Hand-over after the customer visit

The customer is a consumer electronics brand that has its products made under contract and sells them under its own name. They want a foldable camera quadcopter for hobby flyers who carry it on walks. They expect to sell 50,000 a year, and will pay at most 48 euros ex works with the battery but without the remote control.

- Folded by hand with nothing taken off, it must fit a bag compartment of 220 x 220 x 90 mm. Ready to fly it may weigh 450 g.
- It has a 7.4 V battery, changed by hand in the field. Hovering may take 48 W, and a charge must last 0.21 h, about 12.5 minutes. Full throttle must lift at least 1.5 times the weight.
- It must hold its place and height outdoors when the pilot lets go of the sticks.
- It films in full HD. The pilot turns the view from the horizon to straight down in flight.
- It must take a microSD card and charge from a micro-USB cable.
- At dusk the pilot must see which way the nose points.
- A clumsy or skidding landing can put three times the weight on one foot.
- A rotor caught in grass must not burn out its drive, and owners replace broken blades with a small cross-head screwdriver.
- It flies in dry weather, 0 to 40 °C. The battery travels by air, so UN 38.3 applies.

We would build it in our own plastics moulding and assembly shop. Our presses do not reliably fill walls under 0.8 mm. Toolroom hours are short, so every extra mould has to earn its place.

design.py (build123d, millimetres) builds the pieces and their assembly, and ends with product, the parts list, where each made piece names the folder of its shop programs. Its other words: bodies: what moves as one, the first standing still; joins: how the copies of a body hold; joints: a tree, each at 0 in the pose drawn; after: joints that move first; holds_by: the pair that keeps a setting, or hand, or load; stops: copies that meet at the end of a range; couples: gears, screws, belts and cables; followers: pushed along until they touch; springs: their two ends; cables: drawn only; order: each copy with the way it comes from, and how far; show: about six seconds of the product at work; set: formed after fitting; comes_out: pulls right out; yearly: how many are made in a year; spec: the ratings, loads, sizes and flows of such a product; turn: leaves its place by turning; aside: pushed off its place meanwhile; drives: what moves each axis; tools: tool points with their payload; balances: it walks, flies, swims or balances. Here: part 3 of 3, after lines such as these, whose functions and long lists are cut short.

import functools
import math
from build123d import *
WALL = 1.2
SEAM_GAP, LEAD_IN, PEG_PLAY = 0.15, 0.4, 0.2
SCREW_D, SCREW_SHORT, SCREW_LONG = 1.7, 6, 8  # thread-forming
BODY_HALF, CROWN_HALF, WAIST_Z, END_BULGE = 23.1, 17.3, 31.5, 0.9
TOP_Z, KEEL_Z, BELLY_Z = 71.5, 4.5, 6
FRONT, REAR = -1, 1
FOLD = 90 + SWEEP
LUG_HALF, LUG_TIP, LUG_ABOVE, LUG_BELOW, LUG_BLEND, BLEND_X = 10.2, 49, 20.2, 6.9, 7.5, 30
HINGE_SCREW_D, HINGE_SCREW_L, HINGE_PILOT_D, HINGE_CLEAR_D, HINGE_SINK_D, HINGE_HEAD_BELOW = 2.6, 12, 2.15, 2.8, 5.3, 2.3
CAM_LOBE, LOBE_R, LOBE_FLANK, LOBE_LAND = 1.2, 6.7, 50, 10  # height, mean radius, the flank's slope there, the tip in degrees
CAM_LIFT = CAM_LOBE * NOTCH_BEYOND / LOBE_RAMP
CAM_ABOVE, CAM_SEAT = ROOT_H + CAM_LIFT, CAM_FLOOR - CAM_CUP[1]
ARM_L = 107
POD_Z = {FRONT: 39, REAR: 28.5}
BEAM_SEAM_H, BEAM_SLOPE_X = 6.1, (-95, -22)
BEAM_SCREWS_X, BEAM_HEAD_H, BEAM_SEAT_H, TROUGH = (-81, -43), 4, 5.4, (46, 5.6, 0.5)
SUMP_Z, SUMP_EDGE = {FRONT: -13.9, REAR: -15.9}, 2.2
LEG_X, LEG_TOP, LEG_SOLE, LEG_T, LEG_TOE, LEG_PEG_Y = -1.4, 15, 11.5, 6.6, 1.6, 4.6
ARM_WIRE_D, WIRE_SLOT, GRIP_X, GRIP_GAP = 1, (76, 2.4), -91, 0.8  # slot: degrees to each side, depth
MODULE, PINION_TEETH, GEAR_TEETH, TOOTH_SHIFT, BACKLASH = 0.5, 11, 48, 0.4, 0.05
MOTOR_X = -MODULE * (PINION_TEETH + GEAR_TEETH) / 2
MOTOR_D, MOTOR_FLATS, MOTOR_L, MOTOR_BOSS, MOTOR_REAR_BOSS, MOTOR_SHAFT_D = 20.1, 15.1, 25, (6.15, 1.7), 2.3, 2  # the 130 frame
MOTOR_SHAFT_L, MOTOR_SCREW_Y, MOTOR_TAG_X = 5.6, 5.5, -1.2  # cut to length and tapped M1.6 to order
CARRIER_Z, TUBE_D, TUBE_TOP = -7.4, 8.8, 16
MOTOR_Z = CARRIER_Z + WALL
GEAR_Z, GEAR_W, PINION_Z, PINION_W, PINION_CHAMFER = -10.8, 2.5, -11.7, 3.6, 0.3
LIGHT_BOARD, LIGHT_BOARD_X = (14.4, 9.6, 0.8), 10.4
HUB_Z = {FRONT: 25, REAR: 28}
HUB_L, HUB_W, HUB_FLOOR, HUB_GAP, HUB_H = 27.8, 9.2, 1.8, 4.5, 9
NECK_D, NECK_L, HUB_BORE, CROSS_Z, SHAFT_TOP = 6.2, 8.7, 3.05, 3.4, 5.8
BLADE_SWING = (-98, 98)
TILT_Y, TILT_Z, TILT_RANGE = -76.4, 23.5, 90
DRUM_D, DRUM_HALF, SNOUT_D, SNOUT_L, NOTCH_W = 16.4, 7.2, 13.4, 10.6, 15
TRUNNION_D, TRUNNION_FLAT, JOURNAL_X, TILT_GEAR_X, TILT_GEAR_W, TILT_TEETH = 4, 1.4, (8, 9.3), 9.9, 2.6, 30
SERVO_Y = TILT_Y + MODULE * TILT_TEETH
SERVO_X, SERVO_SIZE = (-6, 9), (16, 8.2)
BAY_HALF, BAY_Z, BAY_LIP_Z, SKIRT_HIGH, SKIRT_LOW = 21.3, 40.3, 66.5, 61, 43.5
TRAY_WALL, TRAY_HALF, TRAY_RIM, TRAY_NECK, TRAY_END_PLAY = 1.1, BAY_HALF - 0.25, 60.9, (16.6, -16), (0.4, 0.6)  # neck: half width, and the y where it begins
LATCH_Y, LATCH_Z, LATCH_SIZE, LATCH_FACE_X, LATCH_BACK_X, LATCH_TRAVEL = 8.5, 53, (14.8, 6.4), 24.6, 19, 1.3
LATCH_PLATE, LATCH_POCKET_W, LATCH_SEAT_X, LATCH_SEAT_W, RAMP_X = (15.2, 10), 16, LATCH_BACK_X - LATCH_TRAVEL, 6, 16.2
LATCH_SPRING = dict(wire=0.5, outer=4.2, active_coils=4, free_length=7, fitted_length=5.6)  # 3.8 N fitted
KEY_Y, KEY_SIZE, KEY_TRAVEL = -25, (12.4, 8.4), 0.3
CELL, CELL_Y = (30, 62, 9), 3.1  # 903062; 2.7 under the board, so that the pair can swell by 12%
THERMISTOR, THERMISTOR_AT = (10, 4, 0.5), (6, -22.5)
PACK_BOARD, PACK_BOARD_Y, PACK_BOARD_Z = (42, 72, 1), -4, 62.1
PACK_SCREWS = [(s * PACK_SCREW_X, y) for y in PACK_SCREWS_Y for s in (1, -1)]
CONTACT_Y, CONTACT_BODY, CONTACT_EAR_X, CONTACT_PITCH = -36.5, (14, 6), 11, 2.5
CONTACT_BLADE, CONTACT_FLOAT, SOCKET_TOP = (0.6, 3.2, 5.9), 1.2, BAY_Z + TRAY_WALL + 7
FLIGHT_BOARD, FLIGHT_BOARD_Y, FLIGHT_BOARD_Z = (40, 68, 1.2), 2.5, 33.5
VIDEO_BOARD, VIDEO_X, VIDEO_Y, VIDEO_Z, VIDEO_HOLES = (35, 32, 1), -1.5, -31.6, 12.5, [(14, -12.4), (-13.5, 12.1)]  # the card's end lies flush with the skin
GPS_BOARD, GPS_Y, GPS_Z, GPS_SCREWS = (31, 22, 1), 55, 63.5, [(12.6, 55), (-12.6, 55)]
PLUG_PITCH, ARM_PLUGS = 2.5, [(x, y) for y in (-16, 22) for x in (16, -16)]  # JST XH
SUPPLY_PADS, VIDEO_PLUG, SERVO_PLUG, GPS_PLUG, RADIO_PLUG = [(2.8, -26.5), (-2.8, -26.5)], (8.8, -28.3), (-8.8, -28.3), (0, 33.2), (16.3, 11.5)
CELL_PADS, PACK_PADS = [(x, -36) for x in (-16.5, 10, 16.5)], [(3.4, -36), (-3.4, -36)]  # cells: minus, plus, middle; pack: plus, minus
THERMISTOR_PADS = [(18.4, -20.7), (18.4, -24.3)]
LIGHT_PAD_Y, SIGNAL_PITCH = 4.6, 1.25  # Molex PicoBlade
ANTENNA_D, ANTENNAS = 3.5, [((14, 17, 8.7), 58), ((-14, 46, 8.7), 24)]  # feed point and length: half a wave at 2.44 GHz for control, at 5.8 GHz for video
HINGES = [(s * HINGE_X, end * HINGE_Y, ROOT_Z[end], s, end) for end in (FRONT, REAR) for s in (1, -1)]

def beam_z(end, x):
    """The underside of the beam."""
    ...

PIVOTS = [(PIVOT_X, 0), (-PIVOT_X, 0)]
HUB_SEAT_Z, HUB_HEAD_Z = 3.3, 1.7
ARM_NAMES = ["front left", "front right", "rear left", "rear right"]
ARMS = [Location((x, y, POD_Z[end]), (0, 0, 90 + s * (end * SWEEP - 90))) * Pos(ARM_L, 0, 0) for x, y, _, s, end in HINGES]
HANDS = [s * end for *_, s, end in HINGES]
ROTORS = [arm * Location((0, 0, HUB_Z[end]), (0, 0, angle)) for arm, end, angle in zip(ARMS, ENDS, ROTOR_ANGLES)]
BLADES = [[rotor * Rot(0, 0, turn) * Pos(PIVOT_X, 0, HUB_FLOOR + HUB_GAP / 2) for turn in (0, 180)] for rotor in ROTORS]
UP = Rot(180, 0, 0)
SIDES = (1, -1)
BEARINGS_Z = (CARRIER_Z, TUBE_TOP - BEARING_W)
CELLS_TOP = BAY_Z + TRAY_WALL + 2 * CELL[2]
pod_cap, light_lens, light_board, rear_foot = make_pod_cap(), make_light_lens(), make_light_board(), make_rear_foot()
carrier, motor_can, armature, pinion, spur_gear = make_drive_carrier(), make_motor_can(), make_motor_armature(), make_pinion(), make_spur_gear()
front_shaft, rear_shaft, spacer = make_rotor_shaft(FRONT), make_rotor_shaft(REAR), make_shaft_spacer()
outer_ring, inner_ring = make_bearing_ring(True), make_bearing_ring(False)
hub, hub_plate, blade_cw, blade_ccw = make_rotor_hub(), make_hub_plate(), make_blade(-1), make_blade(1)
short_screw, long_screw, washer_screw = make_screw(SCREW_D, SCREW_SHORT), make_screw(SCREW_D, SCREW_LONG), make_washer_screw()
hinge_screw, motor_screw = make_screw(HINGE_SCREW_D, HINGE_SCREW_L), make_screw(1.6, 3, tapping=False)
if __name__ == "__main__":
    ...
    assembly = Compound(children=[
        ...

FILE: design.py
        *[arm * Location(Plane.YZ.shift_origin((0, 0, MOTOR_Z + LIGHT_BOARD[1] / 2)).offset(LIGHT_BOARD_X)) * light_board for arm in ARMS[2:]],  # Rear light board
        *[arm * Pos(LEG_X, 0, -POD_Z[REAR]) * rear_foot for arm in ARMS[2:]],  # Rear foot
        *[arm * Pos(LEG_X, 0, SUMP_Z[REAR] + WALL) * short_screw for arm in ARMS[2:]],  # Rear foot screw
        *[arm * carrier for arm in ARMS],  # Drive carrier
        *[arm * Pos(MOTOR_X, 0, MOTOR_Z) * motor_can for arm in ARMS],  # Motor can
        *[arm * Pos(MOTOR_X, 0, MOTOR_Z) * armature for arm in ARMS],  # Motor armature
        *[arm * Pos(MOTOR_X, s * MOTOR_SCREW_Y, CARRIER_Z) * UP * motor_screw for arm in ARMS for s in SIDES],  # Motor screw
        *[arm * Location((MOTOR_X, 0, PINION_Z), (0, 0, 180)) * pinion for arm in ARMS],  # Pinion
        *[arm * Pos(0, 0, GEAR_Z) * spur_gear for arm in ARMS],  # Spur gear
        *[arm * Pos(0, 0, z) * outer_ring for arm in ARMS for z in BEARINGS_Z],  # Bearing outer ring
        *[arm * Pos(0, 0, z) * inner_ring for arm in ARMS for z in BEARINGS_Z],  # Bearing inner ring
        *[rotor * Pos(0, 0, GEAR_Z - HUB_Z[FRONT]) * front_shaft for rotor in ROTORS[:2]],  # Front rotor shaft
        *[rotor * Pos(0, 0, GEAR_Z - HUB_Z[REAR]) * rear_shaft for rotor in ROTORS[2:]],  # Rear rotor shaft
        *[arm * Pos(0, 0, HUB_Z[FRONT] - NECK_L) * spacer for arm in ARMS[2:]],  # Shaft spacer
        *[rotor * hub for rotor in ROTORS],  # Rotor hub
        *[rotor * hub_plate for rotor in ROTORS],  # Hub plate
        *[rotor * Location((0, -HUB_W / 2, CROSS_Z), (90, 0, 0)) * long_screw for rotor in ROTORS],  # Cross screw
        *[rotor * Pos(x, y, HUB_HEAD_Z) * UP * short_screw for rotor in ROTORS for x, y in PIVOTS],  # Blade screw
        *[place * blade_cw for places, hand in zip(BLADES, HANDS) if hand < 0 for place in places],  # Clockwise propeller blade
        *[place * blade_ccw for places, hand in zip(BLADES, HANDS) if hand > 0 for place in places],  # Anticlockwise propeller blade
    ])


# ======== The product's data
DOWN, UPWARD, FORWARD, BACK = (0, 0, -1), (0, 0, 1), (0, -1, 0), (0, 1, 0)


def xyz(place, *point):
    return [round(v, 3) for v in (place * Pos(*point)).position]


def way(place, *direction):
    return [round(b - a, 4) for a, b in zip(place.position, (place * Pos(*direction)).position)]


def copies(name, count, group=0):
    """The copies of a piece that belong to one arm, or the first count of them."""
    return [f"{name}-{group * count + k + 1}" for k in range(count)]


def made(folder, material, finish):
    return {"folder": folder, "material": material, "finish": finish}


def bought(name, material, finish, grams, **more):
    return {"bought": name, "material": material, "finish": finish, "grams": grams, **more}


def put(names, source=UPWARD, travel=30):
    return {"put": [names] if isinstance(names, str) else names, "from": list(source), "travel": travel}


def lead(d, finish, *points):
    """A wire through points (body, place). A place may end in its heading; otherwise the wire heads from the point before to the next."""
    at = [Vector(*p[:3]) for _, p in points]
    legs = [Vector(), *((b - a).normalized() for a, b in zip(at, at[1:])), Vector()]
    heads = [Vector(*p[3]) if len(p) > 3 else come + go for (_, p), come, go in zip(points, legs, legs[1:])]
    return {"d": d, "finish": finish, "through": [[body, [round(v, 2) for v in p], [round(v, 3) for v in head.normalized()]] for (body, _), p, head in zip(points, at, heads)]}


GREY, BLACK, MATT = "#404148 paint", "#161617 plastic", "#2e2d31 plastic"
SHORT, LONG = ({"bought": f"TAPPING {SCREW_D}x{length}"} for length in (SCREW_SHORT, SCREW_LONG))
MOTOR = "brushed DC motor 130, 7.4 V 20 W, 32000 rpm, with knurled shaft and suppression capacitors"
BEARING = "ball bearing MR63 3x6x2"
SERVO_NAME = "micro servo 2 g, 5 V, 0.02 N m, with potentiometer"
SWITCH = "tactile switch 6x6 SMD, 12 V 50 mA"
RATIO = GEAR_TEETH / PINION_TEETH
ROTOR_RPM = 5700  # at full throttle; it hovers at 4300, with 0.013 N m


class Arm:
    """The bodies, joints, steps and wires of one arm with its drive and rotor."""

    def __init__(self, k):
        self.k, self.place, self.name, self.hand = k, ARMS[k], ARM_NAMES[k], HANDS[k]
        self.x, self.y, self.z, self.s, self.end = HINGES[k]
        kind, n = "Front" if self.end == FRONT else "Rear", k % 2 + 1
        self.upper, self.lower, self.shaft, self.light = (f"{kind} {piece}-{n}" for piece in ("arm upper shell", "arm lower shell", "rotor shaft", "light board"))
        self.foot, self.foot_screw, self.spacer = ([f"{piece}-{n}"] * (self.end == REAR) for piece in ("Rear foot", "Rear foot screw", "Shaft spacer"))
        self.blades = copies(("Anticlockwise" if self.hand > 0 else "Clockwise") + " propeller blade", 2, k // 2)
        self.arm, self.fold, self.rotor, self.motor, self.detent = (f"{self.name} {word}" for word in ("arm", "fold", "rotor", "motor", "detent"))
        self.pivots = [f"{self.name} blade {j + 1}" for j in range(2)]

    def one(self, piece):
        return f"{piece}-{self.k + 1}"

    def many(self, piece, count=2):
        return copies(piece, count, self.k)

    def bodies(self):
        return {
            self.arm: [self.upper, self.lower, self.light, *self.foot, *self.foot_screw, *map(self.one, ("Pod cap", "Light lens", "Drive carrier", "Motor can")),
                       *self.many("Beam screw"), *self.many("Pod screw", 4), *self.many("Motor screw"), *self.many("Bearing outer ring")],
            # The inner rings and the spacer are a slip fit on the shaft, which takes them round by friction
            self.rotor: [self.shaft, *self.spacer, *map(self.one, ("Spur gear", "Rotor hub", "Hub plate", "Cross screw")), *self.many("Blade screw"), *self.many("Bearing inner ring")],
            self.motor: [self.one("Motor armature"), self.one("Pinion")],
            self.detent: [self.one("Detent cam")],
            **{pivot: [blade] for pivot, blade in zip(self.pivots, self.blades)}}

    def stowed(self):
        """The hub along the arm, and both blades swung to its outer side."""
        return {self.rotor: 90, self.pivots[0]: 80, self.pivots[1]: -80}

    def packed(self):
        """Once the arm is folded, both blades are laid along the body."""
        return {self.rotor: 170 if self.end == FRONT else 150, self.pivots[0]: 88, self.pivots[1]: -88}

    def joints(self):
        front = Arm(self.k % 2)
        first = {**front.stowed(), front.fold: FOLD} if self.end == REAR else {}
        spin = [0, 0, self.hand]
        return [
            {"name": self.fold, "type": "hinge", "on": "frame", "moves": self.arm, "at": [self.x, self.y, self.z], "axis": [0, 0, -self.s * self.end], "range": [0, FOLD],
             "after": {**first, **self.stowed()}, "holds_by": [self.one("Detent cam"), self.upper], "lifted": self.end == REAR},
            {"name": self.detent, "type": "slide", "on": "frame", "moves": self.detent, "at": [self.x, self.y, self.z + CAM_ABOVE], "axis": [0, 0, 1], "range": [0, round(CAM_LOBE - CAM_LIFT, 2)]},
            {"name": self.rotor, "type": "hinge", "on": self.arm, "moves": self.rotor, "at": xyz(self.place, 0, 0, 0), "axis": spin},
            {"name": self.motor, "type": "hinge", "on": self.arm, "moves": self.motor, "at": xyz(self.place, MOTOR_X, 0, 0), "axis": spin},
            *({"name": pivot, "type": "hinge", "on": self.rotor, "moves": pivot, "at": xyz(place, 0, 0, 0), "axis": spin, "range": list(BLADE_SWING), "holds_by": "load"}  # flung out by the spin
              for pivot, place in zip(self.pivots, BLADES[self.k]))]

    def joins(self):
        return [[self.one("Pinion"), self.one("Motor armature"), "press"], [self.one("Spur gear"), self.shaft, "press"],  # both on a knurl
                [self.one("Pod cap"), self.upper, "stake"],
                # A light press; it is the gear below and the hub above that keep each bearing on its shoulder
                *([ring, self.one("Drive carrier"), "press"] for ring in self.many("Bearing outer ring"))]

    def steps(self):
        outer, inner = self.many("Bearing outer ring"), self.many("Bearing inner ring")
        shaft = [{"put": [self.shaft]}, put(self.one("Spur gear"), travel=50)]
        drive = [{"put": [self.one("Drive carrier")]}, put([outer[0], inner[0]], DOWN, 6), put([outer[1], inner[1]], travel=6),
                 put([self.one("Motor can"), self.one("Motor armature")], travel=35), put(self.many("Motor screw"), DOWN, 10), put(self.one("Pinion"), DOWN, 10),
                 {"group": f"{self.name} spindle", "steps": shaft}, put(f"@{self.name} spindle", DOWN, 50), put(self.light, travel=10)]
        lower = [{"put": [self.lower]}, put(self.foot, DOWN, 10), put(self.foot_screw, travel=25)]
        shell = [{"put": [self.upper]}, put(self.one("Pod cap"), travel=15), {"group": f"{self.name} drive", "steps": drive}, put(f"@{self.name} drive", DOWN, 50), put(self.one("Light lens"), DOWN, 20),
                 *([{"group": f"{self.name} sole", "steps": lower}, put(f"@{self.name} sole", DOWN, 20)] if self.foot else [put(self.lower, DOWN, 20)]),
                 put(self.many("Pod screw", 4) + self.many("Beam screw"), DOWN, 20)]
        return [put(self.one("Detent spring"), DOWN, 35), put(self.one("Detent cam"), DOWN, 35), {"group": self.arm, "steps": shell}, put(f"@{self.arm}", DOWN, 70)]

    def rotor_steps(self):
        head = [{"put": [self.one("Rotor hub")]}, put(self.blades, travel=12), put(self.one("Hub plate"), travel=10), put(self.many("Blade screw"), DOWN, 15)]
        return [*([put(self.spacer, travel=25)] if self.spacer else []), {"group": f"{self.name} propeller", "steps": head}, put(f"@{self.name} propeller", travel=25),
                put(self.one("Cross screw"), way(ROTORS[self.k], 0, -1, 0), 15)]

    def wires(self):
        """Two motor and two light wires: along the beam, past the root's boss on the side of the open stop, out through the slot, and in a loop to the flight board.
        As the arm folds they wind on the boss, and take 13 mm from the loop."""
        mid = lambda x: beam_z(self.end, x) + BEAM_SEAM_H
        plug, out = ARM_PLUGS[self.k], []
        colours = ("red", "blue") if self.hand < 0 else ("black", "white")
        for pin, (pole, lamp) in enumerate(((1, 0), (-1, 0), (1, 1), (-1, 1))):
            w = pole if lamp else pole * self.hand  # a motor that turns the other way has its leads changed over
            y, drop, tag = w * (MOTOR_FLATS / 2 + 0.52), 1.2 * lamp, MOTOR_X + MOTOR_TAG_X
            start = [(LIGHT_BOARD_X, w * LIGHT_PAD_Y, 0), (7.5, w * (LIGHT_PAD_Y + 0.6), 0), (1, y, 0), (-9, y, -0.5), (-15, y, (mid(0) - drop - 2) / 2)] if lamp else [(tag, y, MOTOR_Z + MOTOR_L), (tag, y, mid(0) + 6)]
            along = [(x, v, mid(x) - drop) for x, v in ((-21.5, y - w * 0.1), (-30, w * 5.8), (BEAM_SCREWS_X[1], w * 4.8), (BEAM_SCREWS_X[0], w * 4.8))] + [(GRIP_X, w * (1 + drop), mid(GRIP_X))]
            lane, z = 0.55 * w * self.hand, mid(-ARM_L) - 0.65 - 1.1 * lamp
            past = [(*xyz(self.place, x - ARM_L, self.hand * (v + lane), z), way(self.place, -1, self.hand * turn, 0)) for x, v, turn in ((5, 4.6, 0.45), (0, 5.8, 0), (-5.5, 5.3, -0.25))]
            z, lane, lift = POD_Z[self.end] + z, lane * 1.1, 1.1 * (0.5 - lamp)
            loop = [(26, 0, z - 1.5 - lift), (22.5, 1, 31.5), (18.5, 5.5, 26.5), (17, 3, 22)] if self.end == FRONT else [(26, -0.5, z - lift), (20, 2.5, 16.5), (13.5, 4, 15.5), (12, -2, 15.5)]
            loop = [(self.s * (x + lane * (k > 1)), self.y + self.end * (v + lane), h + lift) for k, (x, v, h) in enumerate(loop)]
            pin_y = plug[1] + (pin - 1.5) * PLUG_PITCH * self.s
            rise = [(plug[0], pin_y + self.end * 4, PARTS_Z - 11.2, (0, -self.end, 0.3 * (self.end == REAR))), (plug[0], pin_y, PARTS_Z - 7.3, UPWARD)]
            out.append(lead(ARM_WIRE_D, (("yellow", "grey") if lamp else colours)[pole < 0] + " plastic", *((self.arm, p) for p in [xyz(self.place, *p) for p in start + along] + past),
                            *(("frame", p) for p in loop + rise + [(plug[0], pin_y, PARTS_Z)])))
        return out


PARTS_Z = FLIGHT_BOARD_Z - FLIGHT_BOARD[2]
arms = [Arm(k) for k in range(4)]
BATTERY = ["Battery cover-1", "Battery tray-1", *copies("Cell", 2), "Cell liner-1", "Cell thermistor-1", "Battery socket-1", *copies("Socket screw", 2), "Battery board-1", *copies("Battery board screw", len(PACK_SCREWS)), "Power switch-1", "Charging socket-1", "Light guide-1", *copies("Release spring", 2)]
RELEASES = ["left release", "right release"]
ANTENNA_COPIES = ["Control antenna-1", "Antenna-1"]


def fixed(d, finish, *points, body="frame"):
    return lead(d, finish, *((body, p) for p in points))


def cores(colours, *points):
    """Thin wires side by side, at the pitch of their plug."""
    shift = lambda k: (k - (len(colours) - 1) / 2) * SIGNAL_PITCH
    return [fixed(0.8, f"{colour} plastic", *((x + shift(k), y, z) for x, y, z in points)) for k, colour in enumerate(colours)]


def cell_tab(x, cell, out=0):
    return x, CELL_Y - CELL[1] / 2 - out, BAY_Z + TRAY_WALL + CELL[2] * (cell + 0.7)


def cell_lead(d, finish, x, cell, pad):
    return fixed(d, finish, (*cell_tab(x, cell), FORWARD), (*pad, PACK_BOARD_Z, UPWARD), body="battery")


# Rails. Pack: two cells in series, 7.4 V 1.5 Ah, 12 A at most, through the 15 A fuse and the protection and power MOSFETs of the battery board, 18 AWG and the blade connector, two blades to a pole.
#   Charging: 5 V 1 A from the micro-USB socket, stepped up to 8.4 V on the battery board. The charger balances the cells through the middle tap (J4), and stops when the thermistor on the pouch (TH1) is hot. In flight the board watches TH1 too, and signals a hot pack on the middle blade.
#   On the flight board: 7.4 V to the motors, lights and video module; 5 V 0.1 A to the servo; 3.3 V 0.15 A to processor, sensors, radio and GPS.
# Motors 1 to 4 (1.7 A in hover, limited to 3 A): low-side MOSFETs Q1 to Q4 with flyback diodes, plugs J1 to J4, 24 AWG through the hinges.
#   Each MOSFET has a 20 milliohm shunt on an analogue input of the processor, which holds the motor to 3 A by its duty. A blocked rotor would draw 13 A: after 0.3 s at the limit without back EMF, all four are stopped.
# Arm lights (14 mA each): MOSFET Q5, the same plugs, 28 AWG. Servo: J6. Video module: J7, and the camera on its ribbon. GPS and compass: J8. Control antenna: J9.
# Inertial sensor and barometer sit on the flight board, which floats on four grommets. There is no brake, encoder or fan; the power key cuts the pack, and with it the drives.
# The leads to the belly cover have loops, so that it can be lowered and unplugged, and so has the control antenna's, for the lower body; the ribbon lies in a fold that pays out as the camera tilts.
POWER_LEAD_D, PLUG_Z = 1.8, PARTS_Z - 5.3
RIBBON_FOLD = [(-63, 17, BACK), (-54, 17.6, BACK), (-52, 15.7, DOWN), (-54, 13.8, FORWARD), (-58.5, 13.4, FORWARD), (-60.4, 11.5, DOWN), (-58.5, 9.6, BACK), (-53, 10.6)]
CABLES = [
    *(wire for arm in arms for wire in arm.wires()),
    cell_lead(POWER_LEAD_D, "black plastic", -12, 0, CELL_PADS[0]), cell_lead(POWER_LEAD_D, "red plastic", 10, 1, CELL_PADS[1]), cell_lead(0.8, "white plastic", 12.5, 0, CELL_PADS[2]),
    fixed(POWER_LEAD_D, "blue plastic", (*cell_tab(8, 0), FORWARD), cell_tab(0, 0.5, 5), (*cell_tab(-8, 1), BACK), body="battery"),
    *(fixed(POWER_LEAD_D, finish, (*at, PACK_BOARD_Z), (*at, SOCKET_TOP), body="battery") for at, finish in zip(PACK_PADS, ("red plastic", "black plastic"))),
    *(fixed(0.5, "black plastic", (THERMISTOR_AT[0] + THERMISTOR[0] / 2, THERMISTOR_AT[1] + way, CELLS_TOP + 0.3, (1, 0, 0)), (*at, PACK_BOARD_Z, UPWARD), body="battery") for at, way in zip(THERMISTOR_PADS, (1, -1))),
    *(fixed(POWER_LEAD_D, finish, (x, CONTACT_Y, PARTS_Z, DOWN), (x, (CONTACT_Y + y) / 2, PARTS_Z - 5.5, BACK), (x, y, PARTS_Z, UPWARD)) for (x, y), finish in zip(SUPPLY_PADS, ("red plastic", "black plastic"))),
    fixed(0.8, "yellow plastic", (0, PACK_PADS[0][1], PACK_BOARD_Z), (0, PACK_PADS[0][1], SOCKET_TOP), body="battery"),  # the hot-pack signal
    fixed(0.8, "yellow plastic", (0, CONTACT_Y, PARTS_Z, DOWN), (0, (CONTACT_Y + SUPPLY_PADS[0][1]) / 2, PARTS_Z - 5.5, BACK), (0, SUPPLY_PADS[0][1], PARTS_Z, UPWARD)),
    *cores(("orange", "red", "brown"), (0.5, SERVO_Y + SERVO_SIZE[0] - 4, TILT_Z), (-0.5, -42, 21.5), (-5, -22, 17), (-6.2, -18.6, 20), (-7.5, -22, 23), (*SERVO_PLUG, PLUG_Z), (*SERVO_PLUG, PARTS_Z)),
    *cores(("white", "yellow", "black", "red"), (VIDEO_X + 11.5, VIDEO_Y + 11, VIDEO_Z + 4), (10, -25, 19.5), (9.5, -42, 19), (9.5, -45.5, 22), (9.2, -42, 25), (VIDEO_PLUG[0], -32, 23.8), (*VIDEO_PLUG, PLUG_Z), (*VIDEO_PLUG, PARTS_Z)),
    *cores(("white", "yellow", "blue", "green", "red", "black"), (*GPS_PLUG, PARTS_Z), (*GPS_PLUG, PLUG_Z), (0, GPS_PLUG[1] + 5.8, 22), (0, GPS_Y - 9.5, PLUG_Z), (0, GPS_Y - 9.5, GPS_Z - 3)),
    fixed(1.1, "grey plastic", (*RADIO_PLUG, PARTS_Z), (*RADIO_PLUG, PLUG_Z, DOWN), (11, 14, 21), (6.5, 26, 19), (7, 52, 17), (7, 58, 12.5), (7, 52, 8), (6.5, 30, 8), (6, 14, 9), (10, 9.5, 9.5), (*ANTENNAS[0][0], BACK)),
    fixed(1.1, "grey plastic", (VIDEO_X - 11, VIDEO_Y + 2, VIDEO_Z + 2.8), (VIDEO_X - 11, VIDEO_Y + 4, VIDEO_Z + 6), (-11.5, -17, 23), (-9, -5, 23), (1, 4, 17), (2, 14, 11), (-6, 22, 9), (-12, 31, 9),
          (*ANTENNAS[1][0], BACK)),
    lead(0.3, "black plastic", ("camera", (0, TILT_Y + 4, TILT_Z - 3.2)), ("camera", (0, TILT_Y + 7.2, TILT_Z - 5.4)),
         *(("frame", (0, *p)) for p in RIBBON_FOLD + [(VIDEO_Y - 17, VIDEO_Z + 1.6, BACK), (VIDEO_Y - 15, VIDEO_Z + 1.6)])),
]

product = {
    "name": "Foldable camera quadcopter drone",
    "yearly": 50000,
    "balances": True,
    "pieces": {
        "Upper body": made("upper_body", "ABS", GREY),
        "Lower body": made("lower_body", "ABS", GREY),
        "Belly cover": made("belly_cover", "ABS", GREY),
        "Front foot": made("front_foot", "ABS", BLACK),
        "Detent cam": made("detent_cam", "acetal (POM)", "white plastic"),
        "Detent spring": made("detent_spring", "stainless steel 304", "stainless steel"),
        "Flight board": made("flight_board", "FR4", "#14181a plastic"),
        "Camera left shell": made("camera_left_shell", "ABS", BLACK),
        "Camera right shell": made("camera_right_shell", "ABS", BLACK),
        "Tilt gear": made("tilt_gear", "acetal (POM)", "white plastic"),
        "Camera bracket": made("camera_bracket", "ABS", BLACK),
        "Battery cover": made("battery_cover", "PC-ABS V0", GREY),
        "Battery tray": made("battery_tray", "PC-ABS V0", BLACK),
        "Battery board": made("battery_board", "FR4", "green plastic"),
        "Cell liner": made("cell_liner", "foam", "black rubber"),
        "Drag washer": made("drag_washer", "foam", "black rubber"),
        "Barometer foam": made("barometer_foam", "foam", "black rubber"),
        "Power key": made("power_key", "ABS", GREY),
        "Light guide": made("light_guide", "PC", "clear"),
        "Battery release": made("battery_release", "acetal (POM)", MATT),
        "Release spring": made("release_spring", "stainless steel 304", "stainless steel"),
        "Front arm upper shell": made("front_arm_upper_shell", "ABS", GREY),
        "Front arm lower shell": made("front_arm_lower_shell", "ABS", GREY),
        "Rear arm upper shell": made("rear_arm_upper_shell", "ABS", GREY),
        "Rear arm lower shell": made("rear_arm_lower_shell", "ABS", GREY),
        "Pod cap": {**made("pod_cap", "ABS", GREY), "set": True},
        "Light lens": made("light_lens", "PC", "#ccd5de plastic"),
        "Front light board": made("front_light_board", "FR4", "white plastic"),
        "Rear light board": made("rear_light_board", "FR4", "white plastic"),
        "Rear foot": made("rear_foot", "ABS", BLACK),
        "Drive carrier": made("drive_carrier", "PA6-GF30", BLACK),
        "Pinion": made("pinion", "brass C360", "brass"),
        "Spur gear": made("spur_gear", "acetal (POM)", "white plastic"),
        "Front rotor shaft": made("front_rotor_shaft", "stainless steel 304", "stainless steel"),
        "Rear rotor shaft": made("rear_rotor_shaft", "stainless steel 304", "stainless steel"),
        "Shaft spacer": made("shaft_spacer", "acetal (POM)", BLACK),
        "Rotor hub": made("rotor_hub", "PA6-GF30", BLACK),
        "Hub plate": made("hub_plate", "PA6-GF30", BLACK),
        "Clockwise propeller blade": made("blade_clockwise", "PA6-GF30", MATT),
        "Anticlockwise propeller blade": made("blade_anticlockwise", "PA6-GF30", MATT),
        "Motor can": bought(MOTOR, "steel", "zinc steel", 11.5, threads=[{"male": False, "d": 1.6, "pitch": 0.35, "from": [0, s * MOTOR_SCREW_Y, 0], "to": [0, s * MOTOR_SCREW_Y, 2.6]} for s in SIDES]),
        "Motor armature": bought(MOTOR, "steel", "copper", 6),
        "Bearing outer ring": bought(BEARING, "steel", "steel", 0.14),
        "Bearing inner ring": bought(BEARING, "steel", "steel", 0.07),
        "Servo case": bought(SERVO_NAME, "plastic", BLACK, 2),
        "Servo output": bought(SERVO_NAME, "plastic", "white plastic", 0.2),
        "Camera module": bought("camera module 1920 x 1080 with M7 lens and ribbon, 3.3 V 0.3 W", "plastic", "#0c0d12 plastic", 2),
        "Video module": bought("5.8 GHz Wi-Fi video module with microSD socket, 7.4 V 2 W", "FR4", "#14181a plastic", 6),
        "GPS module": bought("GPS and compass module with 18 x 18 patch, 3.3 V 0.15 W", "FR4", "#1d5fa8 plastic", 8),
        "Antenna": bought("5.8 GHz sleeve antenna on coaxial lead with U.FL plug", "brass", BLACK, 0.7),
        "Control antenna": bought("2.4 GHz sleeve antenna on coaxial lead with U.FL plug", "brass", BLACK, 1.5),
        "Cell thermistor": bought("film thermistor NTC 100k with leads", "plastic", "#b8782a plastic", 0.1),
        "Board grommet": bought("anti-vibration grommet for a 4 mm hole, 3 mm bore", "silicone", "black rubber", 0.06),
        "Cell": bought("lithium polymer pouch cell 903062, 3.7 V 1.5 Ah, 20 C", "aluminium", "aluminium", 35),
        "Battery plug": bought("blade battery connector, plug, 5 blades at 2.5 mm, 15 A", "plastic", BLACK, 1.5),
        "Battery socket": bought("blade battery connector, socket, 5 ways at 2.5 mm, 15 A", "plastic", BLACK, 1.2),
        "Charging socket": bought("micro-USB B socket, 5 V 1.8 A", "stainless steel", "stainless steel", 0.3),
        "Power switch": bought(SWITCH, "plastic", BLACK, 0.2),
        "Switch plunger": bought(SWITCH, "plastic", BLACK, 0.05),
        "Hinge screw": {"bought": f"TAPPING {HINGE_SCREW_D}x{HINGE_SCREW_L}"},
        "Motor screw": {"bought": "ISO7045 M1.6x3"},  # with a patch of thread-locker
        "Flight board screw": bought(f"thread-forming screw {SCREW_D}x{SCREW_SHORT} with washer head", "steel", "zinc steel", 0.2, threads=[{"male": True, "d": SCREW_D, "pitch": -0.6, "from": [0, 0, 0], "to": [0, 0, -SCREW_SHORT]}]),
        **{f"{name} screw": SHORT for name in ("Foot", "Belly", "Plug", "Socket", "GPS", "Video", "Bracket", "Battery board", "Beam", "Rear foot", "Blade")},
        **{f"{name} screw": LONG for name in ("Pod", "Cross")},
    },
    "bodies": {
        "frame": ["Upper body-1"],
        **{name: members for arm in arms for name, members in arm.bodies().items()},
        "camera": ["Camera left shell-1", "Camera right shell-1", "Camera module-1", "Drag washer-1", "Tilt gear-1"],
        "servo": ["Servo output-1", "Tilt gear-2"],
        "battery": BATTERY,
        "power key": ["Power key-1", "Switch plunger-1"],  # the key only rests on the plunger
        **{name: [f"Battery release-{k + 1}"] for k, name in enumerate(RELEASES)},
    },
    "joins": [
        *(join for arm in arms for join in arm.joins()),
        ["Camera left shell-1", "Camera right shell-1", "glue"],
        ["Tilt gear-1", "Camera left shell-1", "press"], ["Tilt gear-2", "Servo output-1", "press"],  # flats carry the torque, and the bracket keeps both gears on
        ["Cell-1", "Battery tray-1", "glue"], ["Cell-2", "Cell-1", "glue"], ["Cell liner-1", "Cell-2", "glue"], ["Cell thermistor-1", "Cell-2", "glue"],  # double-sided tape
        ["Drag washer-1", "Camera right shell-1", "glue"], ["Barometer foam-1", "Flight board-1", "glue"],  # self-adhesive
        ["Power switch-1", "Battery board-1", "solder"], ["Charging socket-1", "Battery board-1", "solder"], ["Light guide-1", "Battery cover-1", "glue"],
        *([antenna, "Lower body-1", "glue"] for antenna in ANTENNA_COPIES),
    ],
    "joints": [
        *(joint for arm in arms for joint in arm.joints()),
        {"name": "camera tilt", "type": "hinge", "on": "frame", "moves": "camera", "at": [0, TILT_Y, TILT_Z], "axis": [1, 0, 0], "range": [0, TILT_RANGE]},
        {"name": "servo", "type": "hinge", "on": "frame", "moves": "servo", "at": [0, SERVO_Y, TILT_Z], "axis": [1, 0, 0]},
        {"name": "battery", "type": "slide", "on": "frame", "moves": "battery", "at": [0, 0, BAY_Z], "axis": [0, 0, 1], "range": [0, 40], "comes_out": True, "after": dict.fromkeys(RELEASES, LATCH_TRAVEL),
         "holds_by": ["Battery release-1", "Upper body-1"]},  # the other release catches as well
        {"name": "power key", "type": "slide", "on": "battery", "moves": "power key", "at": [0, KEY_Y, TOP_Z], "axis": [0, 0, -1], "range": [0, KEY_TRAVEL], "holds_by": ["Switch plunger-1", "Power switch-1"]},
        *({"name": name, "type": "slide", "on": "battery", "moves": name, "at": [s * BODY_HALF, LATCH_Y, LATCH_Z], "axis": [-s, 0, 0], "range": [0, LATCH_TRAVEL]} for name, s in zip(RELEASES, SIDES)),
    ],
    "stops": [
        *({"joint": arm.fold, "at": angle, "between": [arm.upper, "Upper body-1" if arm.end == FRONT else "Lower body-1"]} for arm in arms for angle in (0, FOLD)),
        *({"joint": pivot, "at": angle, "between": [blade, arm.one("Rotor hub")]} for arm in arms for pivot, blade in zip(arm.pivots, arm.blades) for angle in BLADE_SWING),
        *({"joint": name, "at": at, "between": [f"Battery release-{k + 1}", "Battery tray-1"]} for k, name in enumerate(RELEASES) for at in (0, LATCH_TRAVEL)),
    ],
    "couples": [
        *({"follows": arm.motor, "drive": arm.rotor, "ratio": -RATIO, "between": [arm.one("Pinion"), arm.one("Spur gear")]} for arm in arms),
        {"follows": "servo", "drive": "camera tilt", "ratio": -1, "between": ["Tilt gear-2", "Tilt gear-1"]},
    ],
    "followers": [{"joint": arm.detent, "between": [arm.one("Detent cam"), arm.upper], "toward": -1} for arm in arms],
    "springs": [
        *({"copy": arm.one("Detent spring"), "from": [arm.detent, [arm.x, arm.y, arm.z + CAM_ABOVE + CAM_SEAT]], "to": ["frame", [arm.x, arm.y, arm.z + LUG_ABOVE - WALL]]} for arm in arms),
        *({"copy": f"Release spring-{k + 1}", "from": ["battery", [s * LATCH_SEAT_X, LATCH_Y, LATCH_Z]], "to": [name, [s * (LATCH_SEAT_X + LATCH_SPRING["fitted_length"]), LATCH_Y, LATCH_Z]]} for k, (name, s) in enumerate(zip(RELEASES, SIDES))),
    ],
    "drives": [
        *({"joint": arm.rotor, "by": [arm.one("Motor can"), arm.one("Motor armature")], "rated": 0.014, "peak": 0.025, "speed": ROTOR_RPM * 6} for arm in arms),
        {"joint": "camera tilt", "by": ["Servo case-1", "Servo output-1"], "rated": 0.01, "peak": 0.02, "speed": 30},
    ],
    "tools": [{"on": "Camera module-1", "at": [0, TILT_Y - SNOUT_L + 0.8, TILT_Z], "payload_kg": 0}],
    "cables": CABLES,
    # Each lead is soldered, laid and plugged in at the step of its piece, before the shell closes over it
    "order": [
        {"put": ["Battery cover-1"]}, put("Light guide-1", DOWN), put("Power key-1", DOWN),
        *(step for k, s in enumerate(SIDES) for step in ({"put": [f"Battery release-{k + 1}"], "path": [[-5 * s, 0, 0], [0, 0, -25]]}, {"put": [f"Release spring-{k + 1}"], "path": [[-8 * s, 0, 0], [0, 0, -25]]})),
        # The board goes over the ends of the leads, which are soldered on its open upper face; the wired tray then goes into the cover
        {"group": "cells", "steps": [
            {"put": ["Battery tray-1"]}, put("Battery socket-1"), put(copies("Socket screw", 2)), put("Cell-1"), put("Cell-2"), put("Cell liner-1"), put("Cell thermistor-1"),
            {"group": "charger", "steps": [{"put": ["Battery board-1"]}, put(["Power switch-1", "Switch plunger-1"], travel=10), put("Charging socket-1", travel=10)]}, put("@charger")]},
        {**put("@cells", DOWN), "aside": {f"Battery release-{k + 1}": [-s * SEAM_GAP, 0, 0] for k, s in enumerate(SIDES)}},  # the lips draw the releases in as they pass
        put(copies("Battery board screw", len(PACK_SCREWS)), DOWN),

        {"group": "aircraft", "steps": [
            {"put": ["Upper body-1"]},
            put("GPS module-1", DOWN, 60), put(copies("GPS screw", 2), DOWN, 60),
            put("Battery plug-1", DOWN, 40), put(copies("Plug screw", 2), DOWN, 30),
            {"group": "controller", "steps": [{"put": ["Flight board-1"]}, put("Barometer foam-1", DOWN, 10), put(copies("Board grommet", 4), DOWN, 10)]},
            put("@controller", DOWN, 30), put(copies("Flight board screw", 4), DOWN, 30),
            # The body lies on its back: springs, cams and arms rest on their posts, keyed and 3 mm proud, until the hinge screws draw the lower body down
            *(step for arm in arms for step in arm.steps()),
            {"group": "keel", "steps": [{"put": ["Lower body-1"]}, put(ANTENNA_COPIES, travel=40)]},
            put("@keel", DOWN, 50), put(copies("Hinge screw", 4), DOWN, 20),
            {"group": "belly", "steps": [
                {"put": ["Belly cover-1"]}, put("Front foot-1", DOWN, 10), put("Foot screw-1", travel=40),
                {"put": ["Video module-1"], "path": [[2.2, 0, 0], [0, 0, 35]]}, put(copies("Video screw", 2), travel=35),
                {"group": "camera", "steps": [{"put": ["Camera right shell-1"]}, put("Camera module-1", (1, 0, 0), 15), put("Camera left shell-1", (1, 0, 0), 15), put("Drag washer-1", (-1, 0, 0), 10)]},
                {**put("@camera"), "turn": {"at": [0, TILT_Y, TILT_Z], "axis": [1, 0, 0], "angle": TILT_RANGE}},
                {"group": "tilt drive", "steps": [{"put": ["Servo case-1", "Servo output-1"]}, put("Tilt gear-2", (1, 0, 0), 10)]},
                put("@tilt drive"), {"put": ["Tilt gear-1"], "path": [[TILT_GEAR_W + 0.1, 0, 0], [0, 0, 30]]}, put("Camera bracket-1"), put(copies("Bracket screw", 2))]},
            put("@belly", DOWN, 45), put(copies("Belly screw", 3), DOWN, 45),
            *(step for arm in arms for step in arm.rotor_steps())]},
        {**put("@aircraft", DOWN, 45), "aside": {f"Battery release-{k + 1}": [-s * LATCH_TRAVEL, 0, 0] for k, s in enumerate(SIDES)}},
    ],
    "show": [
        {"light": True, "seconds": 0.3},
        {"move": {arm.rotor: 1440 for arm in arms}, "seconds": 1.5, "steady": True},
        {"move": {**{arm.rotor: 2880 for arm in arms}, "camera tilt": TILT_RANGE}, "seconds": 1.5, "steady": True},
        {"move": {**{joint: value + 2880 * (joint == arm.rotor) for arm in arms for joint, value in arm.stowed().items()}, "camera tilt": 0}, "seconds": 0.8},
        {"move": {arm.fold: FOLD for arm in arms[:2]}, "seconds": 0.8},
        {"move": {arm.fold: FOLD for arm in arms[2:]}, "seconds": 0.8},
        {"move": {joint: value + 2880 * (joint == arm.rotor) for arm in arms for joint, value in arm.packed().items()}, "seconds": 0.6},
    ],
    "spec": {"grams": 380, "volts": 7.4, "watts": 48, "run_hours": 0.21},
}
